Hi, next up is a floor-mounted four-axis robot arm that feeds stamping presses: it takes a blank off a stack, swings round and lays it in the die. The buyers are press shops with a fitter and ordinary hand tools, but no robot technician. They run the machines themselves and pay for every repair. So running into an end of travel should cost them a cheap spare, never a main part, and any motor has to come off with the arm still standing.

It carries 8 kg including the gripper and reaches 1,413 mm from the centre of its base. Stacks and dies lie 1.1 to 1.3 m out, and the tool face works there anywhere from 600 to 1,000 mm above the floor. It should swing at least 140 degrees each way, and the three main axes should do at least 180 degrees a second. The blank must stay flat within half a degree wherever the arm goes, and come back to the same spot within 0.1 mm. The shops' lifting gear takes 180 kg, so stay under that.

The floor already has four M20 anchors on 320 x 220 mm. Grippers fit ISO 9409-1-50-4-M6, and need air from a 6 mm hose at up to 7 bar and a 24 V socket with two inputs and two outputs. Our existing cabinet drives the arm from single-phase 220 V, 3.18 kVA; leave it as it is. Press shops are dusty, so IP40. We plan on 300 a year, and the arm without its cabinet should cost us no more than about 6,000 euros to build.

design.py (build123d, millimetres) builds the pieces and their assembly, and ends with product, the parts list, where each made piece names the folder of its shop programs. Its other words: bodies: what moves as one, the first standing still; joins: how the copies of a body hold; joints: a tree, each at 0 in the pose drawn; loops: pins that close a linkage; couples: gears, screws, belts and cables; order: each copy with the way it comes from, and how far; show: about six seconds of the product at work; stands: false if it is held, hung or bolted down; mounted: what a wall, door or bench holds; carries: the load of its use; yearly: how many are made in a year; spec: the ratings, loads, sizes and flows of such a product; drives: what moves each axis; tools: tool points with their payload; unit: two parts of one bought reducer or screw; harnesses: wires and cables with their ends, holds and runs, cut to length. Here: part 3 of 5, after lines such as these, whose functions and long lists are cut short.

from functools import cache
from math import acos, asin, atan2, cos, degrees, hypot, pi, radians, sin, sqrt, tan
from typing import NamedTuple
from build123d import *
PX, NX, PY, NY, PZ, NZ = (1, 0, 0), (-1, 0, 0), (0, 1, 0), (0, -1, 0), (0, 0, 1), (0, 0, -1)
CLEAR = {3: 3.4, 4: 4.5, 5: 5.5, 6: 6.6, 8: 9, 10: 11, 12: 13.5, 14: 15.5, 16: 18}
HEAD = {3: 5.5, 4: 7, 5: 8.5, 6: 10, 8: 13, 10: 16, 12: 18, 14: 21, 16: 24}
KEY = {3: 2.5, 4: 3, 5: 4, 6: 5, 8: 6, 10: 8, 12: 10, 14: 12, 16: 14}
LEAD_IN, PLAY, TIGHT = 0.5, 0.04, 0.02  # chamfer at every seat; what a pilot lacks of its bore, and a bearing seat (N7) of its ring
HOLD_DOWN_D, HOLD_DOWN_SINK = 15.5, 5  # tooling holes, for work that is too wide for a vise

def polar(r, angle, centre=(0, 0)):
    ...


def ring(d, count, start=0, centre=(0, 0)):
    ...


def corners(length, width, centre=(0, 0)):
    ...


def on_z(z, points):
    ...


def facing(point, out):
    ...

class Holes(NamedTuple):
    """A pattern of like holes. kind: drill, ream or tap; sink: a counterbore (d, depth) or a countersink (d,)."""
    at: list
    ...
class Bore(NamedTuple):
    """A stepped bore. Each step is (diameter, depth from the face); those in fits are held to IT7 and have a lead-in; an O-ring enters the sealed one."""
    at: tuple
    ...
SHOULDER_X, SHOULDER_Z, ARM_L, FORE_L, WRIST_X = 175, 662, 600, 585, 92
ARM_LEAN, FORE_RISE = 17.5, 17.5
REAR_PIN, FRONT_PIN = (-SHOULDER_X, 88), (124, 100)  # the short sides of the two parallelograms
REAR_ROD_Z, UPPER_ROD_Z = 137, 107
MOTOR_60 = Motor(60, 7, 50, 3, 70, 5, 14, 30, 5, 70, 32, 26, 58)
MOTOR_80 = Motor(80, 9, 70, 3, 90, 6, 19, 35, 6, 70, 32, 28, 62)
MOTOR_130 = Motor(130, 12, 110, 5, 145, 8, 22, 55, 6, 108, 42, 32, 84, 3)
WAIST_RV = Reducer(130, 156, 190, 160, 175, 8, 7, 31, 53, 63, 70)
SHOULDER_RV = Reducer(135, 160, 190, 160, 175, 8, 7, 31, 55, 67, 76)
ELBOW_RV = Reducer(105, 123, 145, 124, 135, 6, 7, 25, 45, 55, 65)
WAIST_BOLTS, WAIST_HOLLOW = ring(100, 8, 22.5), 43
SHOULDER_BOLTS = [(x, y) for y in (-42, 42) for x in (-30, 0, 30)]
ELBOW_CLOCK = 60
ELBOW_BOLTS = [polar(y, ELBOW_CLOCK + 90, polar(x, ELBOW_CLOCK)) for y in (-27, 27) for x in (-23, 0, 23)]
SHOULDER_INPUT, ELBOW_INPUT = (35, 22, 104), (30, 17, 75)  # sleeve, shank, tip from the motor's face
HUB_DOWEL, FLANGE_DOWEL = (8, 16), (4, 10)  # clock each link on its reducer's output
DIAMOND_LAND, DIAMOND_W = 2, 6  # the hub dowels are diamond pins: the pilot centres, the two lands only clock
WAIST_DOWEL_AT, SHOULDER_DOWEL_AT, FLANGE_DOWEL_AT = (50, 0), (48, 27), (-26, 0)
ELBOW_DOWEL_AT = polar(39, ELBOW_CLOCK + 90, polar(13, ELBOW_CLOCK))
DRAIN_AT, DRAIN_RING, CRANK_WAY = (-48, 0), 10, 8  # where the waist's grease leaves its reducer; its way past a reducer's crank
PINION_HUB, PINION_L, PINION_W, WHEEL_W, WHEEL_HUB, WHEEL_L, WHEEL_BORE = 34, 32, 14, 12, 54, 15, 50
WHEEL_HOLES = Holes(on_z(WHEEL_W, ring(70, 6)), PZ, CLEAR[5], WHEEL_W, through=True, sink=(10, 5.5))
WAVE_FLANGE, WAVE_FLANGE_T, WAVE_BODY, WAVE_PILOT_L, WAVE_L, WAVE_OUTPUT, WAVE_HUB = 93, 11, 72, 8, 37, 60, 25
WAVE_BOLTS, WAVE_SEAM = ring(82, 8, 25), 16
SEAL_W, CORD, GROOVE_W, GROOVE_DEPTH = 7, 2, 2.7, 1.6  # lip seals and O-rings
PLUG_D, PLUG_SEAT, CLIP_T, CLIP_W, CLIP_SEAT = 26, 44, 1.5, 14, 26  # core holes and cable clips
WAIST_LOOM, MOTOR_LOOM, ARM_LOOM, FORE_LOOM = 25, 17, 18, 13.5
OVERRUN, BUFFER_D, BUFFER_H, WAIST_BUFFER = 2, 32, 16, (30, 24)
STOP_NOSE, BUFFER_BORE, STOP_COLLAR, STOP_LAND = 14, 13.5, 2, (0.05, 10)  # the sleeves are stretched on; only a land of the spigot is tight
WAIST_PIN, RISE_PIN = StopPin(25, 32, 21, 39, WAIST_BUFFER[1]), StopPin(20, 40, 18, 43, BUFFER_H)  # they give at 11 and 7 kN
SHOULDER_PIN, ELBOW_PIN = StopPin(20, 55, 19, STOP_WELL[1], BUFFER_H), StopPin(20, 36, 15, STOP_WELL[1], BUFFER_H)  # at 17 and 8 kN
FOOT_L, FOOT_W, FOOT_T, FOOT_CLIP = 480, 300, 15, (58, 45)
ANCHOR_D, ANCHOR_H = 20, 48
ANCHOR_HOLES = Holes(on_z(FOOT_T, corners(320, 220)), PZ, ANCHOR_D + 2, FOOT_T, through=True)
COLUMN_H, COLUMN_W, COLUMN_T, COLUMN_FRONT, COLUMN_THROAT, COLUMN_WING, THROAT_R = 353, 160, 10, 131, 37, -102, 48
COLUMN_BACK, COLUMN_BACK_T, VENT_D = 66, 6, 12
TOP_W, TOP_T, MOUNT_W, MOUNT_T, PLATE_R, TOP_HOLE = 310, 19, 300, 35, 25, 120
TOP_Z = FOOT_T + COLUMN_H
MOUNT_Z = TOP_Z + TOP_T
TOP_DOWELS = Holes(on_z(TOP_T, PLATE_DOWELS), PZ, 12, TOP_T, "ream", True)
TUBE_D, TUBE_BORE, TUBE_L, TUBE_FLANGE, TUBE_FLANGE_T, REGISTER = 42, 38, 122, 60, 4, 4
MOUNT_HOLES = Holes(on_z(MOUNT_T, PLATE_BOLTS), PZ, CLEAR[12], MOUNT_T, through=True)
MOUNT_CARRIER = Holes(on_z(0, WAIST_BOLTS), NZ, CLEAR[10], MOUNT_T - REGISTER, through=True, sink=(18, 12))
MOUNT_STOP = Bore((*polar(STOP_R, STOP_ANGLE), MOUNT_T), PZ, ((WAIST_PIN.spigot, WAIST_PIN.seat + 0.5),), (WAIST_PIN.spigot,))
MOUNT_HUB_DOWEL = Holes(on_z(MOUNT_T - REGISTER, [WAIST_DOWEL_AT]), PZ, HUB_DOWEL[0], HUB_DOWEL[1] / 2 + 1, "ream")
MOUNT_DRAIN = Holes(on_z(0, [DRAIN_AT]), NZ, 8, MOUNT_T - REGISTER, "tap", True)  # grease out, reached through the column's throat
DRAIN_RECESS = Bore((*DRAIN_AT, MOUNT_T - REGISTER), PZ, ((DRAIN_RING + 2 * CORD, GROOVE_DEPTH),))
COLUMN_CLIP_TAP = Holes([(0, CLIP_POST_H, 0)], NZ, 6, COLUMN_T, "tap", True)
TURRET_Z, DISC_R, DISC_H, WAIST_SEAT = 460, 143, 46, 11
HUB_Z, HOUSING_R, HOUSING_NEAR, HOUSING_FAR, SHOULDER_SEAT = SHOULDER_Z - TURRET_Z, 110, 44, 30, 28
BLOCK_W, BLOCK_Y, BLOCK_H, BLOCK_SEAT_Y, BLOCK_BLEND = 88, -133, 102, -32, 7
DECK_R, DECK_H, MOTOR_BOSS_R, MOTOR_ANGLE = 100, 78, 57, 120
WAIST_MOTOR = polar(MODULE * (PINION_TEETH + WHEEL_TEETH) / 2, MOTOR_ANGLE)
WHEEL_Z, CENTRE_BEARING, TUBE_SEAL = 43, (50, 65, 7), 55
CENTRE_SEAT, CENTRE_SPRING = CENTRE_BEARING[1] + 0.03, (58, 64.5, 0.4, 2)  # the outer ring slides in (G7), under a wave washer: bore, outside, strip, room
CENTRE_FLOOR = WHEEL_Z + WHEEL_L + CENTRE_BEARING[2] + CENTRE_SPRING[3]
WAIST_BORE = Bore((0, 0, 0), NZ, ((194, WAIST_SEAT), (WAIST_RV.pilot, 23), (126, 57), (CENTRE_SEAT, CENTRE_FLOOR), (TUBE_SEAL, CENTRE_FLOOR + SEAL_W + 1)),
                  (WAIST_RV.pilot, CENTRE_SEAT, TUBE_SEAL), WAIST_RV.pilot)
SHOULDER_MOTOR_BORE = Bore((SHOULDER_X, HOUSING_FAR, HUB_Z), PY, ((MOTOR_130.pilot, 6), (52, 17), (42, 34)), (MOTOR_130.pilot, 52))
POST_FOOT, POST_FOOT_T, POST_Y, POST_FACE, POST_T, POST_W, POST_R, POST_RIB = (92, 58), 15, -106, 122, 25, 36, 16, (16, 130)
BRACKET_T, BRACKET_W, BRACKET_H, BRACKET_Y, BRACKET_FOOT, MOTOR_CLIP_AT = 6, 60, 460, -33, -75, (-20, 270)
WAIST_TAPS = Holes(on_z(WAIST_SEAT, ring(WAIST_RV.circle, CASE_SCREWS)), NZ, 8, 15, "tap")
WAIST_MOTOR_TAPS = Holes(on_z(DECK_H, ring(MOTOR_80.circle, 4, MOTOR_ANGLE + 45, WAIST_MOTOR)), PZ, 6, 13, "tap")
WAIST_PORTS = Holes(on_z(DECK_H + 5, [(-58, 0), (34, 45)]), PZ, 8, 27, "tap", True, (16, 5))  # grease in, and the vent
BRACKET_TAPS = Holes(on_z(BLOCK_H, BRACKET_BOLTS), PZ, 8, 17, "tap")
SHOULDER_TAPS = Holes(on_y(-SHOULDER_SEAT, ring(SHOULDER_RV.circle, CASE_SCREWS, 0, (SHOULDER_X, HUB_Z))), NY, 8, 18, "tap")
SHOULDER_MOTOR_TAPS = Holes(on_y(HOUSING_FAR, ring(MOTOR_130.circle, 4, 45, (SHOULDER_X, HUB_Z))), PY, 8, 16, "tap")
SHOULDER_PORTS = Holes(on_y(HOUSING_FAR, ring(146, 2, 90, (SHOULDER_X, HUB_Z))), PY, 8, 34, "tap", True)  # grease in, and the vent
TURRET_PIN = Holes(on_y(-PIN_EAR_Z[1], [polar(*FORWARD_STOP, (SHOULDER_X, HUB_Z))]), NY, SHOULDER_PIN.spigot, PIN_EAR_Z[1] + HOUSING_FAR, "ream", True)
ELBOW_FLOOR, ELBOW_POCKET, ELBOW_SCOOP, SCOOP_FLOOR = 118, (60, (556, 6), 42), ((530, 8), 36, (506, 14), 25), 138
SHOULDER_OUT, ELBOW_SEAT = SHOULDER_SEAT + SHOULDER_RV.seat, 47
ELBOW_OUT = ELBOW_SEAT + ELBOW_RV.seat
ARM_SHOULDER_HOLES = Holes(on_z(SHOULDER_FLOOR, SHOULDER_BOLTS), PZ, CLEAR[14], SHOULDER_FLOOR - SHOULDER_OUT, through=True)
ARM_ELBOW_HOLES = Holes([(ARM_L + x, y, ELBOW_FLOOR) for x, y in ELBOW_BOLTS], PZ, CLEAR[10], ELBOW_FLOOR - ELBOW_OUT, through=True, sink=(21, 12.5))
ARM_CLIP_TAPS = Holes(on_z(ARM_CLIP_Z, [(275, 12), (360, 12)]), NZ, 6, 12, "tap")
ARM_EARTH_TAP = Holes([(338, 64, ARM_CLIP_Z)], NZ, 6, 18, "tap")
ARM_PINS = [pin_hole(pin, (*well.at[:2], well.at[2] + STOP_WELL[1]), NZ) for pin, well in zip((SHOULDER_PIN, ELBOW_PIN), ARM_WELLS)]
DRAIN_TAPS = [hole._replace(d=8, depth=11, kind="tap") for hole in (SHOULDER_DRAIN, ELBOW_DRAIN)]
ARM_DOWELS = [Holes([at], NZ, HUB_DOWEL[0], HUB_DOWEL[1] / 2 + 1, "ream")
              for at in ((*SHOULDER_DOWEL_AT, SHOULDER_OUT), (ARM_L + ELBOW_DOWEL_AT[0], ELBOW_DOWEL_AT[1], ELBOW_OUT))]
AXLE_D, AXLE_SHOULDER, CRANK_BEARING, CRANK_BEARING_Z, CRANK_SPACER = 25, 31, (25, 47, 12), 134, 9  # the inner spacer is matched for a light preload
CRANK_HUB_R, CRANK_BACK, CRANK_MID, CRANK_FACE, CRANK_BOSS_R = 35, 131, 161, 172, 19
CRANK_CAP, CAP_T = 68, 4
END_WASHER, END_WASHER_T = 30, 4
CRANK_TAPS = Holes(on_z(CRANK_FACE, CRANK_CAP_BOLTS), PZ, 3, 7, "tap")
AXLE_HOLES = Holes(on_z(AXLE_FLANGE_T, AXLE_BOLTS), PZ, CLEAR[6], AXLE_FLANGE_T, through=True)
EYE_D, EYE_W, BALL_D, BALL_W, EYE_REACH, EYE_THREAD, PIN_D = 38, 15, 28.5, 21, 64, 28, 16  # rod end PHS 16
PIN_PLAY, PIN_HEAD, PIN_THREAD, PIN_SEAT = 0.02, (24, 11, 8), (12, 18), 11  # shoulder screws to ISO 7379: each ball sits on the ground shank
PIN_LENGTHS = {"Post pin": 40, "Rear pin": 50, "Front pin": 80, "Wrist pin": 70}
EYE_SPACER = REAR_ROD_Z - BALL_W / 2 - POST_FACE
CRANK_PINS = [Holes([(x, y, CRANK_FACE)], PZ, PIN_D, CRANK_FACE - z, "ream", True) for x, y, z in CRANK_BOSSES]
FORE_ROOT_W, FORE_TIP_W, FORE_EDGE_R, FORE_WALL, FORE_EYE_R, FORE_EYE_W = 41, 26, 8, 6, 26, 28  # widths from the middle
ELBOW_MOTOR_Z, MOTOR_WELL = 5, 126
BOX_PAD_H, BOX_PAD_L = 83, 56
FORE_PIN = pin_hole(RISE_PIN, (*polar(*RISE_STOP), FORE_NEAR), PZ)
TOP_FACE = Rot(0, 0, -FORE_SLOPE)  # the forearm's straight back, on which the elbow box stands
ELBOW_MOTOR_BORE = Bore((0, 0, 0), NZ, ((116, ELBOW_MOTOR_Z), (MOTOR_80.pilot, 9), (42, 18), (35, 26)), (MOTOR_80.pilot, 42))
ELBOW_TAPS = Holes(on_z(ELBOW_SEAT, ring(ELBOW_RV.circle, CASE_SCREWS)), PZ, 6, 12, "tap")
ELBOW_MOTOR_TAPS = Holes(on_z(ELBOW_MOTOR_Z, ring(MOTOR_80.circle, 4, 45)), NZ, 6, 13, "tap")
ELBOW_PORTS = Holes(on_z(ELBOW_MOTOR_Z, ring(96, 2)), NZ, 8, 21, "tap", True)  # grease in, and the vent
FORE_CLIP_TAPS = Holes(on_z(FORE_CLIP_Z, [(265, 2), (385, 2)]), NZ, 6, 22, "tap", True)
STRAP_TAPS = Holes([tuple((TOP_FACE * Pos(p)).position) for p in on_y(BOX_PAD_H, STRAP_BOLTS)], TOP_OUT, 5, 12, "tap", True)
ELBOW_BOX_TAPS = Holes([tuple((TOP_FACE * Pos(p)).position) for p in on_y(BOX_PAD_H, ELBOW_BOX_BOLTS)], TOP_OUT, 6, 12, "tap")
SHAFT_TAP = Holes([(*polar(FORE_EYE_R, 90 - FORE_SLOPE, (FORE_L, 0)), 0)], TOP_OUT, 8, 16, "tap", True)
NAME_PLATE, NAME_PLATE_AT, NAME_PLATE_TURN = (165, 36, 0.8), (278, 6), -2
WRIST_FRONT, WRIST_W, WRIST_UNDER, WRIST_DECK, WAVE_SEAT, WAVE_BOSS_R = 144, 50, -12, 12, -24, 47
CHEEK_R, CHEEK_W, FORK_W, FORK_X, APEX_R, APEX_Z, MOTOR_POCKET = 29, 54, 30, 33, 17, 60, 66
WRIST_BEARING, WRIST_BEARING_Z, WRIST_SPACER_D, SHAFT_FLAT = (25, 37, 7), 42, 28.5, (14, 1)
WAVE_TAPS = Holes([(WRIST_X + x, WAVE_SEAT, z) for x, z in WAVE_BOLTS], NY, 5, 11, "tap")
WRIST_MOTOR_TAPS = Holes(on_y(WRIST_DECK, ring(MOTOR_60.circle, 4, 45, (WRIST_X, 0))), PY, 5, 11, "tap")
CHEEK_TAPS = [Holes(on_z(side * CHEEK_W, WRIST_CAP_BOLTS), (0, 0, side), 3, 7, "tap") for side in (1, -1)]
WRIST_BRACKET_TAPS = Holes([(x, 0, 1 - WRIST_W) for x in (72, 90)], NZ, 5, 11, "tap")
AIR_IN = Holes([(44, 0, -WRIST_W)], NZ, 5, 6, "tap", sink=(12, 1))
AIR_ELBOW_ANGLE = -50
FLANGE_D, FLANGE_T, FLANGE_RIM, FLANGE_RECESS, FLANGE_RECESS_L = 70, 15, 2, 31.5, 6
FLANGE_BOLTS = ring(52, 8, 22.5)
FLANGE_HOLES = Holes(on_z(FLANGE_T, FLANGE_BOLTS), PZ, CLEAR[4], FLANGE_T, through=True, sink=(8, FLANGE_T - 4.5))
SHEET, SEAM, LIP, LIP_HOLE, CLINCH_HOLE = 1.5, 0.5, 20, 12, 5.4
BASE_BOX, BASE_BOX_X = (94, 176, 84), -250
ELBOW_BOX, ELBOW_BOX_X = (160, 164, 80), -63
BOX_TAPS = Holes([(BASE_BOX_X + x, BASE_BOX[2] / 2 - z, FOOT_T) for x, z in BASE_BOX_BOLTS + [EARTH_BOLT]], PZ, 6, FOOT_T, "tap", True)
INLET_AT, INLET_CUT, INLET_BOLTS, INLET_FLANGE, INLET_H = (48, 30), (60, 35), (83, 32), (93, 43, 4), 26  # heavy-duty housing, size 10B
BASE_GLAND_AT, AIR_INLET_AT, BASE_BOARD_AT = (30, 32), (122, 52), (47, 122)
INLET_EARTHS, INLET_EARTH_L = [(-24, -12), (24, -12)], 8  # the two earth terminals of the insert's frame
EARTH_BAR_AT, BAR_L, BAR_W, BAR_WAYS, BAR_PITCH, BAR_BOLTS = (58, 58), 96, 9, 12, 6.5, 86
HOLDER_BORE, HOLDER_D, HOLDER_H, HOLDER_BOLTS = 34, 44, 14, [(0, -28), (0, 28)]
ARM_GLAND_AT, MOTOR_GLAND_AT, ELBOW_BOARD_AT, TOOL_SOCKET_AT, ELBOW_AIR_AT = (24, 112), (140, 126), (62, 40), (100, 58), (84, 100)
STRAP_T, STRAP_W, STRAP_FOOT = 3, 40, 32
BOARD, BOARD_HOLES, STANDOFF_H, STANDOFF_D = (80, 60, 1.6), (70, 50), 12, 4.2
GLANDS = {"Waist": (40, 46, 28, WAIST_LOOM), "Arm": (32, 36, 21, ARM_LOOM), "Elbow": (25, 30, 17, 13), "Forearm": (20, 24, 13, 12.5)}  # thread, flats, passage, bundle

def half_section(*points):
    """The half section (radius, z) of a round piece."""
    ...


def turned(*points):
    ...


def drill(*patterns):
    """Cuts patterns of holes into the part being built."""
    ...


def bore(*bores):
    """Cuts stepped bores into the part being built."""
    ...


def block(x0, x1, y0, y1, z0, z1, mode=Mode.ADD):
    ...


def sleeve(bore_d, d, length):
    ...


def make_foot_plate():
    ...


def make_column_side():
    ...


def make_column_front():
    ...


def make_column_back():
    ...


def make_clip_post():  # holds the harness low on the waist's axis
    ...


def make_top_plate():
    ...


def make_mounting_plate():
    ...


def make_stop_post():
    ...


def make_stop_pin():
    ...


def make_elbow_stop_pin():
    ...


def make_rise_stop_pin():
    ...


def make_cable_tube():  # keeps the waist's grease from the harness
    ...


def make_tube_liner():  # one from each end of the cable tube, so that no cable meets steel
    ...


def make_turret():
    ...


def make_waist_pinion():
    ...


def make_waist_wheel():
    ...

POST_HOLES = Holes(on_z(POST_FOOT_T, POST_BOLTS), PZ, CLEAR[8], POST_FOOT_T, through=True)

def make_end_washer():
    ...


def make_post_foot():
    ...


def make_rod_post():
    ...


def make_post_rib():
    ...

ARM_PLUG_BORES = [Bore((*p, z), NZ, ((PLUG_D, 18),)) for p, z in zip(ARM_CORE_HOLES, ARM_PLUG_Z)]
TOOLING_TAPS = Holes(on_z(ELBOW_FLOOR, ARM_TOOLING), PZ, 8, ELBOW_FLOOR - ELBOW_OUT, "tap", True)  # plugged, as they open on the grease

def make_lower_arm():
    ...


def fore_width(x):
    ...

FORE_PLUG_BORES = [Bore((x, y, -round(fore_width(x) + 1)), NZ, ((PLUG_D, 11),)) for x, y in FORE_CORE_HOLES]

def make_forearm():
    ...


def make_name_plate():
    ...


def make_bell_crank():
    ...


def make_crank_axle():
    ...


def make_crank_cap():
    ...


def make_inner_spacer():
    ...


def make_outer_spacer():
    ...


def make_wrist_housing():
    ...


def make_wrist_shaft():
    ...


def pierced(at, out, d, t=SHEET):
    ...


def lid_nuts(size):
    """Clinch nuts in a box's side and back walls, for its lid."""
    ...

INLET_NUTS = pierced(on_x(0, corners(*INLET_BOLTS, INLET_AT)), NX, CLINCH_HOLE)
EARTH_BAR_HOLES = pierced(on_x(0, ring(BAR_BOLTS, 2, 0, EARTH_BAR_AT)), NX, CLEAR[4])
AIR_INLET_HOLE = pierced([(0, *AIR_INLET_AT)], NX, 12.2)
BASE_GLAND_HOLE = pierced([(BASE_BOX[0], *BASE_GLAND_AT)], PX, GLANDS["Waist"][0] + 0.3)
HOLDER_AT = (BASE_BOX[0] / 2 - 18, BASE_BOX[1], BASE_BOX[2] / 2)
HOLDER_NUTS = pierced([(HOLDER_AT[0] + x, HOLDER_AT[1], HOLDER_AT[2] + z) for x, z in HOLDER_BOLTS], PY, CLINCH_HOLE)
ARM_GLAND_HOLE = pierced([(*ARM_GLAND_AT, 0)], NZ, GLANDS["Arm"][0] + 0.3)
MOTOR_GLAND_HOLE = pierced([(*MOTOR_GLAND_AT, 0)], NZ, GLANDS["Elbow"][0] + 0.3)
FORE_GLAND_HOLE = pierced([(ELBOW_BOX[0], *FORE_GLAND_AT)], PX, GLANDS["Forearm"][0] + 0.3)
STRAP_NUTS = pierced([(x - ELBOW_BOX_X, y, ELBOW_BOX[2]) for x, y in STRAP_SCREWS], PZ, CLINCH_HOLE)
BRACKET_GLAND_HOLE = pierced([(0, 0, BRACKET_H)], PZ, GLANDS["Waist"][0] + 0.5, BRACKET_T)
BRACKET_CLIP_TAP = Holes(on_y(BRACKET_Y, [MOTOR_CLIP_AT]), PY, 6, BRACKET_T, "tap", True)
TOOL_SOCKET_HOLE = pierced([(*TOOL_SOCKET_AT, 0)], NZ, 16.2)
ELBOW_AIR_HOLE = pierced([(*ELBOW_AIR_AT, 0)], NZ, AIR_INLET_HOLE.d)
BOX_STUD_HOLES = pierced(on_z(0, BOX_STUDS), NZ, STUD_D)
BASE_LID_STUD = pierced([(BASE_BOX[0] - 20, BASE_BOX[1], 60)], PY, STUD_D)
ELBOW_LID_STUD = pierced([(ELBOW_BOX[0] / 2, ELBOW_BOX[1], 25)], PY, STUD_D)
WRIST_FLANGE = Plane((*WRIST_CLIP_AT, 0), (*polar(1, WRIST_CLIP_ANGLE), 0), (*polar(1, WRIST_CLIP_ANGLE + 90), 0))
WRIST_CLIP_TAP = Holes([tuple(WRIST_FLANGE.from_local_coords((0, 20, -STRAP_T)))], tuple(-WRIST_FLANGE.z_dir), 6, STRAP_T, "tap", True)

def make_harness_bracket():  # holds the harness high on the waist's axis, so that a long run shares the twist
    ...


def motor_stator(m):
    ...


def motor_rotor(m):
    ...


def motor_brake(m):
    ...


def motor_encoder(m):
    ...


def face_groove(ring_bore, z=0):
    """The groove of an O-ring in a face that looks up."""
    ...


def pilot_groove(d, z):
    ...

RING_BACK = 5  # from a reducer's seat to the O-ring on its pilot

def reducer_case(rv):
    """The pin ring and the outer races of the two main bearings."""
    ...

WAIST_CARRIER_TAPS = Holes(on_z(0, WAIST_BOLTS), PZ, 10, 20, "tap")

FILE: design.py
SHOULDER_CARRIER_TAPS = Holes(on_z(0, SHOULDER_BOLTS), PZ, 14, 26, "tap")
ELBOW_CARRIER_TAPS = Holes(on_z(0, ELBOW_BOLTS), PZ, 10, 20, "tap")
CENTRE_TAPS = Holes([(x, y, 0) for x, y, z in WHEEL_HOLES.at], PZ, 5, 8, "tap", True)
WAVE_OUTPUT_TAPS = Holes(on_z(WAVE_L, FLANGE_BOLTS), PZ, 4, 10, "tap")


def reducer_carrier(rv, taps, dowel_at, steps, cranks=2):
    """The output flange, the two cycloid discs and the spur gears of the cranks."""
    r, middle = (rv.output - PLAY) / 2, 2 - (rv.face + rv.seat) / 2
    with BuildPart() as carrier:
        revolve(half_section((0, 0), (r - LEAD_IN, 0), (r, -LEAD_IN), (r, 1.95 - rv.face), (r + 5.5, 1.95 - rv.face), (r + 5.5, middle + 0.5), (r, middle + 0.5),
                             (r, middle - 0.5), (r + 5.5, middle - 0.5), (r + 5.5, 2.05 - rv.seat), (r, 2.05 - rv.seat), (r, -rv.tail), (r - 10, -rv.tail),
                             (r - 10, -rv.length), (0, -rv.length)), Axis.Z)
        face_groove(rv.output - 10)
        if rv is WAIST_RV:
            face_groove(TUBE_D + 6)
        # Grease passes along the cranks, and between the discs to the pins
        centres = ring(rv.output * 0.48, cranks, ELBOW_CLOCK if rv is ELBOW_RV else 0)
        ways = centres or [DRAIN_AT]
        drill(Holes(on_z(0, ways), PZ, CRANK_WAY, rv.length, through=True))
        add(Pos(0, 0, middle - 0.5) * sleeve(2 * hypot(*ways[0]) - 12, rv.output + 1, 1), mode=Mode.SUBTRACT)
        for centre in centres:
            gear = rv.output * 0.15
            add(Pos(*centre) * turned((0, 0), (gear + 1, 0), (gear + 1, -18), (gear - 1, -18), (gear - 1, -8), (6, -8), (6, -3), (0, -3)), mode=Mode.SUBTRACT)
        bore(Bore((0, 0, -rv.length), NZ, steps))
        drill(taps, Holes(on_z(0, [dowel_at]), PZ, HUB_DOWEL[0], HUB_DOWEL[1] / 2))
    return carrier.part


def keyed_bore(m):
    """Bore and keyway for a motor's shaft, whose end the draw screw pulls onto the floor."""
    bore(Bore((0, 0, m.spigot + 2), NZ, ((m.shaft, m.reach - m.spigot - 2), (CLEAR[m.key], 120)), (m.shaft,)))
    block(0, m.shaft / 2 + m.key / 2 - 0.2, -m.key / 2, m.key / 2, 0, m.reach, Mode.SUBTRACT)


def input_gear(m, hub, shank, tip):
    start = m.spigot + 2
    with BuildPart() as gear:
        revolve(half_section((0, start), (hub / 2, start), (hub / 2, m.reach + 2), (hub / 2 - 2, m.reach + 5), (shank / 2, m.reach + 5), (shank / 2, tip - 1),
                             (shank / 2 - 1, tip), (0, tip)), Axis.Z)
        keyed_bore(m)
    return gear.part


def make_centre_gear():
    """The hollow input of the waist reducer; z = 0 is the seat of the wheel."""
    inner, journal, top = TUBE_D / 2 + 1, WHEEL_BORE / 2, WHEEL_L + CENTRE_BEARING[2]
    with BuildPart() as gear:
        revolve(half_section((inner, -37), (27, -37), (27, -8), (41, -8), (41, 0), (journal, 0), (journal, top - LEAD_IN), (journal - LEAD_IN, top), (inner, top)), Axis.Z)
        drill(CENTRE_TAPS)
    return gear.part


def make_wave_case():
    r, end = (WAVE_BODY - PLAY) / 2, WAVE_L - FLANGE_RIM - 0.5
    inner = WAVE_OUTPUT / 2 + 0.05
    with BuildPart() as case:
        revolve(half_section((25, -WAVE_PILOT_L), (r - LEAD_IN, -WAVE_PILOT_L), (r, LEAD_IN - WAVE_PILOT_L), (r, 0), (WAVE_FLANGE / 2, 0), (WAVE_FLANGE / 2, WAVE_FLANGE_T),
                             (r, WAVE_FLANGE_T), (r, WAVE_SEAM - LEAD_IN), (r - LEAD_IN, WAVE_SEAM), (r, WAVE_SEAM + LEAD_IN),
                             (r, end), (inner, end), (inner, 29), (inner + 3, 29), (inner + 3, 21), (inner, 21), (inner, 18), (25, 18)), Axis.Z)
        pilot_groove(WAVE_BODY, 1 - RING_BACK)
        drill(Holes(on_z(WAVE_FLANGE_T, WAVE_BOLTS), PZ, CLEAR[5], WAVE_FLANGE_T, through=True))
    return case.part


def make_flexspline():
    """The cup, on the inner ring of the crossed-roller bearing."""
    r = (WAVE_OUTPUT - PLAY) / 2
    with BuildPart() as cup:
        revolve(half_section((0, 19), (24, 19), (24, -7), (24.9, -7), (24.9, 19), (r, 19), (r, 21.05), (r + 3, 21.05), (r + 3, 28.95), (r, 28.95), (r, WAVE_L - LEAD_IN),
                             (r - LEAD_IN, WAVE_L), (0, WAVE_L)), Axis.Z)
        drill(WAVE_OUTPUT_TAPS, Holes(on_z(WAVE_L, [FLANGE_DOWEL_AT]), PZ, FLANGE_DOWEL[0], FLANGE_DOWEL[1] / 2))
    return cup.part


GENERATOR_TIP = MOTOR_60.reach + 9


def make_wave_generator():
    start = MOTOR_60.spigot + 2
    with BuildPart() as generator:
        revolve(half_section((0, start), (WAVE_HUB / 2 - 1, start), (WAVE_HUB / 2, start + 2), (WAVE_HUB / 2, GENERATOR_TIP - 8), (23.9, GENERATOR_TIP - 8),
                             (23.9, GENERATOR_TIP), (0, GENERATOR_TIP)), Axis.Z)
        keyed_bore(MOTOR_60)
    return generator.part


def lip_seal(shaft, d):
    r, outer = shaft / 2, d / 2
    return turned((r + 1, 0), (outer, 0), (outer, SEAL_W), (outer - 1.5, SEAL_W), (outer - 1.5, 2), (r + 2, 2), (r + 2, SEAL_W - 1), (r, SEAL_W - 1), (r, SEAL_W - 3))


@cache
def o_ring(ring_bore):
    with BuildPart() as part:
        Torus((ring_bore + CORD) / 2, CORD / 2)
    return part.part


@cache
def bearing_ring(size, outer):
    inner_d, outer_d, width = size
    race = inner_d + 0.32 * (outer_d - inner_d)
    r, land = race / 2 + 0.05 * outer, (outer_d + race) / 4
    # Only its balls locate the centre bearing's outer ring; their row is a ridge on the inner ring
    track = [(r, 0.75 * width), (r + width / 4, 0.6 * width), (r + width / 4, 0.4 * width), (r, 0.25 * width)] * (size == CENTRE_BEARING)
    if outer:
        return turned((outer_d / 2, 0), (outer_d / 2, width), (land, width), (land, width - 0.3), (r, width - 0.3), *track, (r, 0.3), (land, 0.3), (land, 0))
    return turned((inner_d / 2, 0), (inner_d / 2, width), (r, width), *track, (r, 0))


def make_centre_spring():
    """Three waves, drawn 0.2 into the ring that they press."""
    bore_d, d, strip, room = CENTRE_SPRING
    swing = (room + 0.2 - strip) / 2
    with BuildPart() as washer:
        for start in (0, 180):
            loft([Rot(0, 0, a) * Pos(0, 0, swing * (1 + cos(radians(3 * a))) - 0.2) * half_section((bore_d / 2, 0), (d / 2, 0), (d / 2, strip), (bore_d / 2, strip))
                  for a in range(start, start + 181, 10)], ruled=True)
    return washer.part


def dowel(d, length):
    r, lead = d / 2, d / 20
    return turned((0, 0), (r - lead, 0), (r, lead), (r, length - lead), (r - lead, length), (0, length))


def make_hub_dowel():
    """Its round shank is pressed into the reducer; its head is relieved toward +x and -x."""
    (d, length), land = HUB_DOWEL, DIAMOND_LAND / 2
    r, head, middle = d / 2, (d - PLAY) / 2, length / 2
    corner = sqrt(head**2 - land**2)
    with BuildPart() as pin:
        revolve(half_section((0, 0), (head - LEAD_IN, 0), (head, LEAD_IN), (head, middle), (r, middle), (r, length - LEAD_IN), (r - LEAD_IN, length), (0, length)), Axis.Z)
        with BuildSketch():
            Polygon((DIAMOND_W / 2, 0), (land, -corner), (land, -d), (d, -d), (d, d), (land, d), (land, corner), align=None)
            mirror(about=Plane.YZ)
        extrude(amount=middle, dir=PZ, mode=Mode.SUBTRACT)
    return pin.part


EYE_TAP = Holes([(EYE_REACH, 0, 0)], PX, PIN_D, EYE_THREAD, "tap")


@cache
def make_rod_end():
    with BuildPart() as eye:
        Cylinder(EYE_D / 2, EYE_W)
        with BuildSketch():
            Polygon((16, 0), (EYE_REACH, 0), (EYE_REACH, 13.5), (EYE_REACH - 8, 13.5), (EYE_REACH - 10, 11), (30, 10.5), (16, 7), align=None)
        revolve(axis=Axis.X)
        for side in (1, -1):
            block(EYE_REACH - 12, EYE_REACH, -15, 15, side * 11.5, side * 15, Mode.SUBTRACT)
        Sphere(BALL_D / 2 + 0.05, mode=Mode.SUBTRACT)
        drill(EYE_TAP)
    return eye.part


@cache
def make_rod_ball():
    with BuildPart() as ball:
        Sphere(BALL_D / 2)
        Box(BALL_D + 2, BALL_D + 2, BALL_W, mode=Mode.INTERSECT)
        Hole(PIN_D / 2)
    return ball.part


@cache
def screw(standard, d, length):
    r = d / 2
    head = {"ISO4762": [(r, 0), (HEAD[d] / 2, 0), (HEAD[d] / 2, 0.9 * d), (0.44 * HEAD[d], d)],
            "ISO7380": [(r, 0), (0.95 * d, 0), (0.95 * d, 0.08 * d), (0.8 * d, 0.3 * d), (0.42 * d, 0.55 * d)],
            "ISO10642": [(r, -0.62 * d), (1.12 * d, 0)],
            "ISO4026": [(r, 0)]}[standard]
    top, key = head[-1][1], {"ISO4762": KEY[d], "ISO4026": d / 2}.get(standard) or {3: 2, 4: 2.5, 6: 4}[d]
    with BuildPart() as part:
        revolve(half_section((0, -length), (r - 0.5, -length), (r, 0.5 - length), *head, (0, top)), Axis.Z)
        with BuildSketch(Plane.XY.offset(top)):
            RegularPolygon(key / 2, 6, major_radius=False)
        extrude(amount=-0.55 * d if standard == "ISO4762" else -0.4 * d, mode=Mode.SUBTRACT)
    return part.part


def rod_pin(name):
    (head, height, key), (d, thread_l), r, length = PIN_HEAD, PIN_THREAD, (PIN_D - PIN_PLAY) / 2, PIN_LENGTHS[name]
    with BuildPart() as pin:
        revolve(half_section((0, -length - thread_l), (d / 2 - 1, -length - thread_l), (d / 2, 1 - length - thread_l), (d / 2, -length), (r - LEAD_IN, -length),
                             (r, LEAD_IN - length), (r, 0), (head / 2, 0), (head / 2, height - 1), (head / 2 - 1, height), (0, height)), Axis.Z)
        with BuildSketch(Plane.XY.offset(height)):
            RegularPolygon(key / 2, 6, major_radius=False)
        extrude(amount=-height / 2, mode=Mode.SUBTRACT)
    return pin.part


@cache
def nut(d, flats, height):
    with BuildPart() as part:
        with BuildSketch():
            RegularPolygon(flats / 2, 6, major_radius=False)
        extrude(amount=height)
        revolve(half_section((d / 2, 0), (flats / 2, 0), (flats * 0.6, height / 4), (flats * 0.6, height * 0.75), (flats / 2, height), (d / 2, height)), Axis.Z, mode=Mode.INTERSECT)
    return part.part


GLAND_THREAD, GLAND_H, GLAND_NUT_H = 12, 25, 5


@cache
def gland(thread, flats, passage, bundle):
    r = passage / 2
    with BuildPart() as part:
        add(nut(passage, flats, 5))
        revolve(half_section((r + 1.5, -GLAND_THREAD), (thread / 2, -GLAND_THREAD), (thread / 2, 7), (flats / 2, 7), (flats / 2, GLAND_H - 5), (r + 2, GLAND_H),
                             (r, GLAND_H), (r, GLAND_H - 2), (bundle / 2, GLAND_H - 3), (bundle / 2, 6), (r, 5), (r, 0)), Axis.Z)
    return part.part


def gland_nut(size):
    return nut(*GLANDS[size][:2], GLAND_NUT_H)


def clip_eye(cable):
    return 0, cable / 2 + CLIP_T + 7, cable / 2 + CLIP_T


@cache
def clip(cable):
    _, y, z = clip_eye(cable)
    with BuildPart() as part:
        with BuildSketch(Plane.YZ):
            Polygon((-7, 0), (y, 0), (y, 2 * CLIP_T), (-7, 2 * CLIP_T), align=None)
            with Locations((y, z)):
                Circle(z)
                Circle(cable / 2, mode=Mode.SUBTRACT)
        extrude(amount=CLIP_W / 2, both=True)
        drill(pierced([(0, 0, 2 * CLIP_T)], PZ, CLEAR[6], 2 * CLIP_T))
    return part.part


def make_anchor_stud():
    r = ANCHOR_D / 2
    return turned((0, -ANCHOR_H), (r, -ANCHOR_H), (r, -LEAD_IN), (r - LEAD_IN, 0), (0, 0))


def make_blanking_plug():
    r = PLUG_D / 2 + 0.04  # over its ribs, as fitted
    return turned((0, 0), (r - 1.5, 0), (r - 1.5, -6), (r - 0.7, -6), (r, -5), (r, 0), (r + 3, 0), (r + 2, 1.5), (0, 1.5))


def make_conduit_holder():
    with BuildPart() as holder:
        with BuildSketch():
            SlotCenterToCenter(2 * HOLDER_BOLTS[1][1], 14, rotation=90)
            Circle(HOLDER_D / 2)
            RectangleRounded(HOLDER_D + 14, 12, 2)
        extrude(amount=HOLDER_H)
        Hole(HOLDER_BORE / 2)
        drill(pierced(on_z(HOLDER_H, HOLDER_BOLTS), PZ, CLEAR[4], HOLDER_H))
    return holder.part


def make_inlet_housing():
    with BuildPart() as housing:
        with BuildSketch():
            RectangleRounded(*INLET_FLANGE[:2], 5)
        extrude(amount=INLET_FLANGE[2])
        with BuildSketch():
            RectangleRounded(72, INLET_FLANGE[1], 6)
        extrude(amount=INLET_H)
        with BuildSketch():
            Rectangle(INLET_CUT[0] - 2, INLET_CUT[1] - 1)
        extrude(amount=INLET_H, mode=Mode.SUBTRACT)
        drill(pierced(on_z(INLET_FLANGE[2], corners(*INLET_BOLTS)), PZ, CLEAR[4], INLET_FLANGE[2]))
    return housing.part


def make_inlet_insert():
    with BuildPart() as insert:
        block(1 - INLET_CUT[0] / 2, INLET_CUT[0] / 2 - 1, 0.5 - INLET_CUT[1] / 2, INLET_CUT[1] / 2 - 0.5, 0, INLET_H - 10)
        with BuildSketch(Plane.XY.offset(INLET_H - 10)):
            with GridLocations(6, 5, 7, 6):
                Circle(0.8)
        extrude(amount=8)
        with BuildSketch():
            with Locations(*INLET_EARTHS):
                Rectangle(INLET_EARTH_L, INLET_EARTH_L)
                Circle(2, mode=Mode.SUBTRACT)
        extrude(amount=-INLET_EARTH_L)
    return insert.part


BAR_TAPS = Holes(on_z(0, ring(BAR_BOLTS, 2)), NZ, 4, BAR_W, "tap", True)


def make_earth_bar():
    """The wires enter from +z; the terminals' screws look toward the lid."""
    with BuildPart() as bar:
        block(-BAR_L / 2, BAR_L / 2, -BAR_W / 2, BAR_W / 2, 0, BAR_W)
        with BuildSketch(Plane((0, BAR_W / 2, BAR_W / 2), PX, PY)):
            with GridLocations(BAR_PITCH, 0, BAR_WAYS, 1):
                Circle(2.75)
        extrude(amount=3)
        block(-BAR_L / 2, BAR_L / 2, BAR_W / 2 + 2, BAR_W, BAR_W / 2 - 0.5, BAR_W / 2 + 0.5, Mode.SUBTRACT)
        with GridLocations(BAR_PITCH, 0, BAR_WAYS, 1):
            Hole(2.25)
        drill(BAR_TAPS)
    return bar.part


UNION_L, FITTING_H, FITTING_L, TOOL_SOCKET_L = 14, 18, 20, 12


def make_tool_socket():
    """Goes in from inside the box, with its wires on."""
    with BuildPart() as socket:
        with BuildSketch():
            RegularPolygon(9.5, 6, major_radius=False)
        extrude(amount=-4)
        revolve(half_section((0, -TOOL_SOCKET_L), (6, -TOOL_SOCKET_L), (6, 0), (8, 0), (8, TOOL_SOCKET_L), (6, TOOL_SOCKET_L), (6, 3), (4, 3), (4, 11), (0, 11)), Axis.Z)
        drill(pierced(on_z(11, [(0, 0), *ring(5.5, 7)]), PZ, 0.9, 6))
    return socket.part


def make_air_union():
    with BuildPart() as union:
        add(nut(6, 14, 5))
        revolve(half_section((3, -UNION_L), (6, -UNION_L), (6, 14), (3, 14)), Axis.Z)
    return union.part


def air_fitting(angled):
    with BuildPart() as fitting:
        revolve(half_section((0, -4), (2.5, -4), (2.5, 0), (5, 0), (5, FITTING_H + 6 * angled), (0, FITTING_H + 6 * angled)), Axis.Z)
        if angled:
            with BuildSketch(Plane.YZ):
                with Locations((0, FITTING_H)):
                    Circle(4.8)
            extrude(amount=FITTING_L)
        drill(pierced([(0, 0, -4)], NZ, 2.5, FITTING_H + 4),
              pierced([(FITTING_L, 0, FITTING_H)], PX, 6, FITTING_L + 2) if angled else pierced([(0, 0, FITTING_H)], PZ, 6, 14))
    return fitting.part


SIDE, OVER = Rot(90, 0, 0), Rot(180, 0, 0)
MOUNT, TURRET = Pos(0, 0, MOUNT_Z), Pos(0, 0, TURRET_Z)
WAIST = MOUNT * Pos(0, 0, MOUNT_T - REGISTER) * OVER
TUBE = MOUNT * Pos(0, 0, MOUNT_T - REGISTER - TUBE_FLANGE_T)
SHOULDER = Pos(SHOULDER_X, 0, SHOULDER_Z) * SIDE
ARM = SHOULDER * Rot(0, 0, 90 + ARM_LEAN)
ARM_TIP = ARM * Pos(ARM_L, 0)
CRANK = SHOULDER * Pos(*polar(ARM_L, 90 + ARM_LEAN))
FOREARM = CRANK * Rot(0, 0, FORE_RISE)
FORE_TIP = FOREARM * Pos(FORE_L, 0)
WRIST = CRANK * Pos(*polar(FORE_L, FORE_RISE))
WAVE = WRIST * Pos(WRIST_X, WAVE_SEAT) * SIDE
FLANGE = WAVE * Pos(0, 0, WAVE_L)
REAR_ROD = SHOULDER * Pos(*REAR_PIN, REAR_ROD_Z) * Rot(0, 0, 90 + ARM_LEAN)
UPPER_ROD = CRANK * Pos(*FRONT_PIN, UPPER_ROD_Z) * Rot(0, 0, FORE_RISE)
EYES = [REAR_ROD, UPPER_ROD, REAR_ROD * Pos(ARM_L, 0) * Rot(0, 0, 180), UPPER_ROD * Pos(FORE_L, 0) * Rot(0, 0, 180)]
POST = TURRET * Pos(0, POST_Y, BLOCK_H)
BRACKET = TURRET * Pos(0, 0, BLOCK_H)
WHEEL = TURRET * Pos(0, 0, WHEEL_Z) * Rot(0, 0, MOTOR_ANGLE)
PINION = TURRET * Pos(*WAIST_MOTOR, DECK_H - MOTOR_80.spigot - 1 - PINION_L) * Rot(0, 0, MOTOR_ANGLE)
M1 = TURRET * Pos(*WAIST_MOTOR, DECK_H) * Rot(0, 0, MOTOR_ANGLE + 90) * OVER
M2 = SHOULDER * Pos(0, 0, -HOUSING_FAR) * Rot(0, 0, 90)
M3 = FOREARM * Pos(0, 0, ELBOW_MOTOR_Z)
M4 = WRIST * Pos(WRIST_X, WRIST_DECK) * SIDE * Rot(0, 0, 180)
AXLE = ARM_TIP * Pos(0, 0, ELBOW_FLOOR)
BOX_1 = Pos(BASE_BOX_X, BASE_BOX[2] / 2, FOOT_T) * SIDE
BOX_PAD = FOREARM * TOP_FACE * Pos(0, BOX_PAD_H)
BOX_2 = BOX_PAD * Pos(ELBOW_BOX_X, 0, -ELBOW_BOX[2] / 2)
BOARDS = [BOX_1 * Pos(*BASE_BOARD_AT, STANDOFF_H), BOX_2 * Pos(ELBOW_BOARD_AT[0], STANDOFF_H, ELBOW_BOARD_AT[1]) * Rot(-90, 0, 0)]
INLET = BOX_1 * Plane((0, *INLET_AT), x_dir=PY, z_dir=NX).location
EARTH_BAR = BOX_1 * Plane((SHEET, *EARTH_BAR_AT), x_dir=PY, z_dir=PX).location
BOX_CORNERS = [frame * Pos(x, SHEET, SHEET) * Rot(0, 0, turn) for frame, size in ((BOX_1, BASE_BOX), (BOX_2, ELBOW_BOX)) for x, turn in ((SHEET, 0), (size[0] - SHEET, 90))]
HOLDER = BOX_1 * Pos(HOLDER_AT) * Rot(-90, 0, 0)
AIR_ELBOW = WRIST * Plane(AIR_IN.at[0], x_dir=(*polar(1, AIR_ELBOW_ANGLE), 0), z_dir=NZ).offset(-1).location
WASHERS = {10: (10.5, 20, 2), 12: (13, 24, 2.5), 14: (15, 28, 2.5), 16: (17, 30, 3), 20: (21, 37, 3)}
SEAL_WASHERS = {5: (5.7, 10, 1), 6: (6.7, 11, 1), 8: (8.7, 14, 1)}  # under grease plugs and draw screws
CRANK_BEARINGS = [Pos(0, 0, CRANK_BEARING_Z + k * (CRANK_BEARING[2] + CRANK_SPACER)) for k in (0, 1)]
BOTH_SIDES = [Pos(), Rot(0, 180, 0)]


def up(z):
    return Pos(0, 0, z)


def seats(frame, holes, lift=0):
    return [frame * seat for seat in holes.seats(lift)]


def sealed(d, places):
    return [place * up(SEAL_WASHERS[d][2]) for place in places]


def behind(frame, *patterns):
    """On the inner face of a sheet, looking inward."""
    return [seat * OVER for holes in patterns for seat in seats(frame, holes, -holes.depth)]


STOP_POST = MOUNT * Pos(MOUNT_STOP.at)
STOP_SEATS = [seats(frame, hole)[0] for frame, hole in zip((TURRET, ARM, ARM, FOREARM), (TURRET_PIN, *ARM_PINS, FORE_PIN))]
BUFFERS = [seat * up(pin.free) for seat, pin in zip(STOP_SEATS, (SHOULDER_PIN, SHOULDER_PIN, ELBOW_PIN, RISE_PIN))]
HUB_DOWELS = [frame * Plane(hole.at[0], (*radial, 0), hole.out).location  # the reliefs look along the hub's radius
              for frame, hole, radial in zip((MOUNT, ARM, ARM), (MOUNT_HUB_DOWEL, *ARM_DOWELS), (WAIST_DOWEL_AT, SHOULDER_DOWEL_AT, ELBOW_DOWEL_AT))]
PIN_WASHERS = [seat for hole in CRANK_PINS for seat in seats(CRANK, hole)]
NUT_WASHERS = [eye * up(-BALL_W / 2 - EYE_SPACER) * OVER for eye in EYES[1:3]]
COLUMN_WALL = Pos(COLUMN_BACK, 0, FOOT_T + COLUMN_H / 2) * Rot(0, 90, 0)
WRIST_BRACKET = WRIST * up(1 - WRIST_W)
CLIP_POST = Plane((clip_eye(WAIST_LOOM)[2], -clip_eye(WAIST_LOOM)[1], FOOT_T), PY, PX).location
COLUMN_CLIP = CLIP_POST * Plane(COLUMN_CLIP_TAP.at[0], PY, NZ).location
MOTOR_CLIP = BRACKET * Plane(BRACKET_CLIP_TAP.at[0], NZ, PY).location
ARM_CLIPS = [ARM * Pos(p) * Rot(0, 180, 0) for p in ARM_CLIP_TAPS.at]
FORE_CLIPS = [FOREARM * Pos(FORE_CLIP_TAPS.at[0]) * Rot(0, 180, 0), FOREARM * Pos(FORE_CLIP_TAPS.at[1]) * OVER,
              WRIST_BRACKET * Plane(WRIST_CLIP_TAP.at[0], -WRIST_FLANGE.x_dir, WRIST_CLIP_TAP.out).location]
END_WASHERS = [PINION * OVER, ARM_TIP * CRANK_BEARINGS[1] * up(CRANK_BEARING[2])] + [FORE_TIP * side * up(WRIST_BEARING_Z + WRIST_BEARING[2]) for side in BOTH_SIDES]
WRIST_CAPS = [WRIST * side * up(CHEEK_W) for side in BOTH_SIDES]
WAIST_GLANDS = seats(BOX_1, BASE_GLAND_HOLE) + seats(BRACKET, BRACKET_GLAND_HOLE)
ARM_GLAND, MOTOR_GLAND, FORE_GLAND = (seats(BOX_2, hole)[0] for hole in (ARM_GLAND_HOLE, MOTOR_GLAND_HOLE, FORE_GLAND_HOLE))

*BOX_SEATS, EARTH_SEAT = seats(Pos(), BOX_TAPS, SHEET)
EARTH_SEATS = [EARTH_SEAT, *seats(ARM, ARM_EARTH_TAP)]
STUD_SEATS = behind(BOX_2, BOX_STUD_HOLES, ELBOW_LID_STUD) + behind(BOX_1, BASE_LID_STUD)
EARTH_WASHER, STUD_WASHER = (6.4, 11, 0.7), (4.3, 8, 0.5)  # DIN 6798 A, as pulled down: their teeth bite through the paint
AIR_UNIONS = seats(BOX_1, AIR_INLET_HOLE) + seats(BOX_2, ELBOW_AIR_HOLE)
TOOL_SOCKET = seats(BOX_2, TOOL_SOCKET_HOLE, -SHEET)[0]
PLUGS = [HOLDER] + [frame * facing(b.at, b.out) for frame, bores in ((ARM, ARM_PLUG_BORES), (FOREARM, FORE_PLUG_BORES)) for b in bores]
CLINCH_NUTS = behind(BOX_1, *lid_nuts(BASE_BOX), INLET_NUTS, HOLDER_NUTS) + behind(BOX_2, *lid_nuts(ELBOW_BOX), STRAP_NUTS)
BRIGHT, BLACK = "zinc steel", "blackened steel"

# Screws: standard, thread, length, finish, places. All go in with threadlocker, which is not listed as a join
# The hub screws are class 12.9 on hardened washers; flange sealant round their holes keeps the grease from them
SCREWS = {
    "Plate bolt": ("ISO4762", 12, 70, BRIGHT, seats(MOUNT, MOUNT_HOLES, WASHERS[12][2])),
    "Waist carrier screw": ("ISO4762", 10, 35, BLACK, seats(MOUNT, MOUNT_CARRIER, -MOUNT_CARRIER.sink[1])),
    "Waist case screw": ("ISO4762", 8, 35, BLACK, seats(TURRET, WAIST_TAPS, WAIST_RV.seat - WAIST_RV.face)),
    "Wheel screw": ("ISO4762", 5, 12, BLACK, seats(WHEEL, WHEEL_HOLES, -WHEEL_HOLES.sink[1])),
    "Motor screw": ("ISO4762", 6, 20, BRIGHT, seats(TURRET, WAIST_MOTOR_TAPS, MOTOR_80.flange) + seats(FOREARM, ELBOW_MOTOR_TAPS, MOTOR_80.flange)),
    "End screw": ("ISO10642", 6, 16, BLACK, [place * up(END_WASHER_T) for place in END_WASHERS]),
    "Post screw": ("ISO4762", 8, 30, BRIGHT, seats(POST, POST_HOLES)),
    "Bracket screw": ("ISO4762", 8, 20, BRIGHT, seats(TURRET, BRACKET_TAPS, BRACKET_T)),
    "Grease plug": ("ISO4762", 8, 12, BRIGHT, sealed(8, seats(TURRET, WAIST_PORTS, -WAIST_PORTS.sink[1]) + seats(TURRET, SHOULDER_PORTS) + seats(FOREARM, ELBOW_PORTS)
                                                     + seats(MOUNT, MOUNT_DRAIN))),
    "Tooling plug": ("ISO4026", 8, 6, BLACK, seats(ARM, TOOLING_TAPS, -HOLD_DOWN_SINK - 2)),  # set in thread sealant
    "Drain plug": ("ISO4026", 8, 8, BLACK, [seat for tap in DRAIN_TAPS for seat in seats(ARM, tap, -1)]),  # likewise
    "Shoulder case screw": ("ISO4762", 8, 40, BRIGHT, seats(TURRET, SHOULDER_TAPS, SHOULDER_RV.seat - SHOULDER_RV.face)),
    "Shoulder motor screw": ("ISO4762", 8, 25, BRIGHT, seats(TURRET, SHOULDER_MOTOR_TAPS, MOTOR_130.flange)),
    "Shoulder draw screw": ("ISO4762", 6, 60, BLACK, sealed(6, [M2 * up(SHOULDER_INPUT[2])])),
    "Shoulder hub screw": ("ISO4762", 14, 40, BLACK, seats(ARM, ARM_SHOULDER_HOLES, WASHERS[14][2])),
    "Elbow case screw": ("ISO4762", 6, 30, BLACK, seats(FOREARM, ELBOW_TAPS, ELBOW_RV.seat - ELBOW_RV.face)),
    "Elbow draw screw": ("ISO4762", 6, 50, BLACK, sealed(6, [M3 * up(ELBOW_INPUT[2])])),
    "Elbow hub screw": ("ISO4762", 10, 30, BLACK, seats(ARM, ARM_ELBOW_HOLES, WASHERS[10][2] - ARM_ELBOW_HOLES.sink[1])),
    "Axle screw": ("ISO4762", 6, 25, BLACK, seats(AXLE, AXLE_HOLES)),
    "Cap screw": ("ISO10642", 3, 10, BRIGHT, seats(CRANK, CRANK_TAPS, CAP_T) + [place for taps in CHEEK_TAPS for place in seats(WRIST, taps, CAP_T)]),
    "Shaft set screw": ("ISO4026", 8, 12, BLACK, seats(FOREARM, SHAFT_TAP, AXLE_D / 2 - SHAFT_FLAT[1] + 12 - FORE_EYE_R)),
    "Wrist motor screw": ("ISO4762", 5, 16, BRIGHT, seats(WRIST, WRIST_MOTOR_TAPS, MOTOR_60.flange)),
    "Wave screw": ("ISO4762", 5, 20, BLACK, seats(WRIST, WAVE_TAPS, WAVE_FLANGE_T) + sealed(5, [M4 * up(GENERATOR_TIP)])),
    "Flange screw": ("ISO4762", 4, 12, BRIGHT, seats(FLANGE, FLANGE_HOLES, -FLANGE_HOLES.sink[1])),
    "Box screw": ("ISO4762", 6, 12, BRIGHT, BOX_SEATS + seats(FOREARM, ELBOW_BOX_TAPS, SHEET)),
    "Earth screw": ("ISO4762", 6, 16, BRIGHT, [place * up(EARTH_WASHER[2]) for place in EARTH_SEATS]),
    "Earth bar screw": ("ISO4762", 4, 10, BRIGHT, seats(BOX_1, EARTH_BAR_HOLES, STUD_WASHER[2])),
    "Clip screw": ("ISO4762", 6, 12, BRIGHT, [place * up(2 * CLIP_T) for place in (*ARM_CLIPS, *FORE_CLIPS, MOTOR_CLIP, COLUMN_CLIP)]),
    "Wrist bracket screw": ("ISO4762", 5, 12, BRIGHT, seats(WRIST, WRIST_BRACKET_TAPS, STRAP_T)),
    "Strap foot screw": ("ISO4762", 5, 12, BRIGHT, seats(FOREARM, STRAP_TAPS, STRAP_T)),
    "Strap screw": ("ISO7380", 4, 8, BRIGHT, seats(BOX_2, STRAP_NUTS, STRAP_T)),
    "Lid screw": ("ISO7380", 4, 6, BLACK, [place for frame, size in ((BOX_1, BASE_BOX), (BOX_2, ELBOW_BOX)) for nuts in lid_nuts(size) for place in seats(frame, nuts, SHEET)]),
    "Inlet screw": ("ISO4762", 4, 10, BRIGHT, seats(BOX_1, INLET_NUTS, INLET_FLANGE[2])),
    "Holder screw": ("ISO4762", 4, 20, BRIGHT, seats(BOX_1, HOLDER_NUTS, HOLDER_H)),
    "Board screw": ("ISO7380", 3, 6, BRIGHT, [board * Pos(x, y, BOARD[2]) for board in BOARDS for x, y in corners(*BOARD_HOLES)]),
}


def screws(name):
    return [place * screw(*SCREWS[name][:3]) for place in SCREWS[name][4]]


def seal_washers(*names):
    return [place * OVER * sleeve(*SEAL_WASHERS[SCREWS[name][1]]) for name in names for place in SCREWS[name][4]]


def each(places, piece):
    return [place * piece for place in places]


if __name__ == "__main__":
    SUNK = up(CORD / 2 - GROOVE_DEPTH)  # an O-ring in a face groove
    assembly = Compound(children=[
        Pos() * make_foot_plate(),  # Foot plate-1
        *each([Pos(0, y, FOOT_T) * SIDE for y in (COLUMN_T - COLUMN_W / 2, COLUMN_W / 2)], make_column_side()),  # Column side
        Pos(COLUMN_FRONT - COLUMN_T, 0, FOOT_T + COLUMN_H / 2) * Rot(0, 90, 0) * make_column_front(),  # Column front-1
        COLUMN_WALL * make_column_back(),  # Column back-1
        CLIP_POST * make_clip_post(),  # Clip post-1
        up(TOP_Z) * make_top_plate(),  # Top plate-1
        MOUNT * make_mounting_plate(),  # Mounting plate-1
        *each(seats(up(TOP_Z), TOP_DOWELS, -10), dowel(12, 20)),  # Plate dowel
        *each(ANCHOR_HOLES.seats(ANCHOR_H - FOOT_T), make_anchor_stud()),  # Anchor stud
        *each(ANCHOR_HOLES.seats(), sleeve(*WASHERS[ANCHOR_D])),  # Anchor washer
        *each(ANCHOR_HOLES.seats(WASHERS[ANCHOR_D][2]), nut(ANCHOR_D, 30, 18)),  # Anchor nut
        *each(seats(MOUNT, MOUNT_HOLES), sleeve(*WASHERS[12])),  # Plate washer
        *screws("Plate bolt"),  # Plate bolt
        TUBE * make_cable_tube(),  # Cable tube-1
        *each([TUBE * OVER, TUBE * up(TUBE_L)], make_tube_liner()),  # Tube liner
        WAIST * reducer_case(WAIST_RV),  # Waist reducer case-1
        WAIST * reducer_carrier(WAIST_RV, WAIST_CARRIER_TAPS, WAIST_DOWEL_AT, ((54.1, 22.05), (WAIST_HOLLOW, WAIST_RV.length)), 0),  # Waist reducer carrier-1
        WHEEL * make_centre_gear(),  # Centre gear-1
        WHEEL * make_waist_wheel(),  # Waist wheel-1
        WHEEL * up(WHEEL_L) * bearing_ring(CENTRE_BEARING, False),  # Centre bearing inner-1
        WHEEL * up(WHEEL_L) * bearing_ring(CENTRE_BEARING, True),  # Centre bearing outer-1
        TURRET * up(CENTRE_FLOOR - CENTRE_SPRING[3]) * make_centre_spring(),  # Centre spring-1
        TURRET * up(WAIST_BORE.steps[4][1]) * OVER * lip_seal(TUBE_D, TUBE_SEAL),  # Tube seal-1
        *each([WAIST * up(-WAIST_RV.seat - RING_BACK), SHOULDER * up(SHOULDER_SEAT - RING_BACK)], o_ring(WAIST_RV.pilot - 3)),  # Case seal
        WAIST * SUNK * o_ring(WAIST_RV.output - 10),  # Waist carrier seal-1
        WAIST * SUNK * o_ring(TUBE_D + 6),  # Tube flange seal-1
        MOUNT * Pos(DRAIN_RECESS.at) * SUNK * o_ring(DRAIN_RING),  # Drain seal-1
        *each([place * up(-HUB_DOWEL[1] / 2) for place in HUB_DOWELS], make_hub_dowel()),  # Hub dowel
        *screws("Waist carrier screw"),  # Waist carrier screw
        *screws("Waist case screw"),  # Waist case screw
        *screws("Wheel screw"),  # Wheel screw
        TURRET * make_turret(),  # Turret-1
        M1 * motor_stator(MOTOR_80),  # Waist stator-1
        M1 * Rot(0, 0, 90) * motor_rotor(MOTOR_80),  # Waist rotor-1
        M1 * motor_brake(MOTOR_80),  # Waist brake-1
        M1 * motor_encoder(MOTOR_80),  # Waist encoder-1
        M1 * SUNK * o_ring(MOTOR_80.pilot + 2),  # Waist flange seal-1
        PINION * make_waist_pinion(),  # Waist pinion-1
        *each(END_WASHERS, make_end_washer()),  # End washer
        *screws("End screw"),  # End screw
        *screws("Motor screw"),  # Motor screw
        STOP_POST * make_stop_post(),  # Stop post-1
        STOP_POST * up(WAIST_PIN.free) * sleeve(BUFFER_BORE, *WAIST_BUFFER),  # Waist buffer-1
        *each(STOP_SEATS[:2], make_stop_pin()),  # Stop pin
        STOP_SEATS[2] * make_elbow_stop_pin(),  # Elbow stop pin-1
        STOP_SEATS[3] * make_rise_stop_pin(),  # Rise stop pin-1
        *each(BUFFERS, sleeve(BUFFER_BORE, BUFFER_D, BUFFER_H)),  # Buffer
        *screws("Grease plug"),  # Grease plug
        *seal_washers("Grease plug"),  # Grease plug seal
        POST * make_post_foot(),  # Post foot-1
        TURRET * Pos(0, POST_T - POST_FACE, BLOCK_H + POST_FOOT_T) * SIDE * make_rod_post(),  # Rod post-1
        TURRET * Pos(-COLUMN_T / 2, POST_T - POST_FACE, BLOCK_H + POST_FOOT_T) * Plane.YZ.location * make_post_rib(),  # Post rib-1
        *screws("Post screw"),  # Post screw
        BRACKET * make_harness_bracket(),  # Harness bracket-1
        *screws("Bracket screw"),  # Bracket screw
        SHOULDER * up(SHOULDER_OUT) * reducer_case(SHOULDER_RV),  # Shoulder reducer case-1
        ARM * up(SHOULDER_OUT) * reducer_carrier(SHOULDER_RV, SHOULDER_CARRIER_TAPS, SHOULDER_DOWEL_AT, ((38, 25), (23, SHOULDER_RV.length))),  # Shoulder reducer carrier-1
        M2 * input_gear(MOTOR_130, *SHOULDER_INPUT),  # Shoulder input gear-1
        M2 * motor_stator(MOTOR_130),  # Shoulder stator-1
        M2 * motor_rotor(MOTOR_130),  # Shoulder rotor-1
        M2 * motor_brake(MOTOR_130),  # Shoulder brake-1
        M2 * motor_encoder(MOTOR_130),  # Shoulder encoder-1
        M2 * up(SHOULDER_MOTOR_BORE.steps[1][1] - SEAL_W) * lip_seal(SHOULDER_INPUT[0], SHOULDER_MOTOR_BORE.steps[1][0]),  # Shoulder input seal-1
        ARM * up(SHOULDER_OUT) * SUNK * o_ring(SHOULDER_RV.output - 10),  # Shoulder carrier seal-1
        *screws("Shoulder case screw"),  # Shoulder case screw
        *screws("Shoulder motor screw"),  # Shoulder motor screw
        *screws("Shoulder draw screw"),  # Shoulder draw screw
        ARM * make_lower_arm(),  # Lower arm-1
        *each(seats(ARM, ARM_SHOULDER_HOLES), sleeve(*WASHERS[14])),  # Shoulder hub washer
        *screws("Shoulder hub screw"),  # Shoulder hub screw
        FOREARM * make_forearm(),  # Forearm-1
        FOREARM * up(ELBOW_OUT) * reducer_case(ELBOW_RV),  # Elbow reducer case-1
        ARM_TIP * up(ELBOW_OUT) * reducer_carrier(ELBOW_RV, ELBOW_CARRIER_TAPS, ELBOW_DOWEL_AT, ((33, 20), (18, ELBOW_RV.length))),  # Elbow reducer carrier-1
        M3 * input_gear(MOTOR_80, *ELBOW_INPUT),  # Elbow input gear-1
        M3 * motor_stator(MOTOR_80),  # Elbow stator-1
        M3 * motor_rotor(MOTOR_80),  # Elbow rotor-1
        M3 * motor_brake(MOTOR_80),  # Elbow brake-1
        M3 * motor_encoder(MOTOR_80),  # Elbow encoder-1
        FOREARM * up(ELBOW_MOTOR_BORE.steps[2][1] - SEAL_W) * lip_seal(ELBOW_INPUT[0], ELBOW_MOTOR_BORE.steps[2][0]),  # Elbow input seal-1
        FOREARM * up(ELBOW_SEAT - RING_BACK) * o_ring(ELBOW_RV.pilot - 3),  # Elbow case seal-1
        ARM_TIP * up(ELBOW_OUT) * SUNK * o_ring(ELBOW_RV.output - 10),  # Elbow carrier seal-1
        *screws("Elbow case screw"),  # Elbow case screw
        *screws("Elbow draw screw"),  # Elbow draw screw
        *seal_washers("Shoulder draw screw", "Elbow draw screw"),  # Draw screw seal
        *screws("Elbow hub screw"),  # Elbow hub screw
        *each(seats(ARM, ARM_ELBOW_HOLES, -ARM_ELBOW_HOLES.sink[1]), sleeve(*WASHERS[10])),  # Elbow hub washer
        *screws("Tooling plug"),  # Tooling plug
        *screws("Drain plug"),  # Drain plug
        FOREARM * Plane((*NAME_PLATE_AT, fore_width(NAME_PLATE_AT[0])), (FORE_L, 0, FORE_TIP_W - FORE_ROOT_W), (FORE_ROOT_W - FORE_TIP_W, 0, FORE_L)).location
        * Rot(0, 0, NAME_PLATE_TURN) * make_name_plate(),  # Name plate-1
        *each(PLUGS, make_blanking_plug()),  # Blanking plug
        AXLE * make_crank_axle(),  # Crank axle-1
        *screws("Axle screw"),  # Axle screw
        CRANK * make_bell_crank(),  # Bell crank-1
        *each([ARM_TIP * place for place in CRANK_BEARINGS], bearing_ring(CRANK_BEARING, False)),  # Crank bearing inner
        *each([CRANK * place for place in CRANK_BEARINGS], bearing_ring(CRANK_BEARING, True)),  # Crank bearing outer
        ARM_TIP * up(CRANK_BEARING_Z + CRANK_BEARING[2]) * make_inner_spacer(),  # Inner spacer-1
        CRANK * up(CRANK_BEARING_Z + CRANK_BEARING[2]) * make_outer_spacer(),  # Outer spacer-1
        CRANK * up(CRANK_FACE) * make_crank_cap(),  # Crank cap-1
        WRIST * make_wrist_housing(),  # Wrist housing-1
        FORE_TIP * TOP_FACE * make_wrist_shaft(),  # Wrist shaft-1
        *screws("Shaft set screw"),  # Shaft set screw
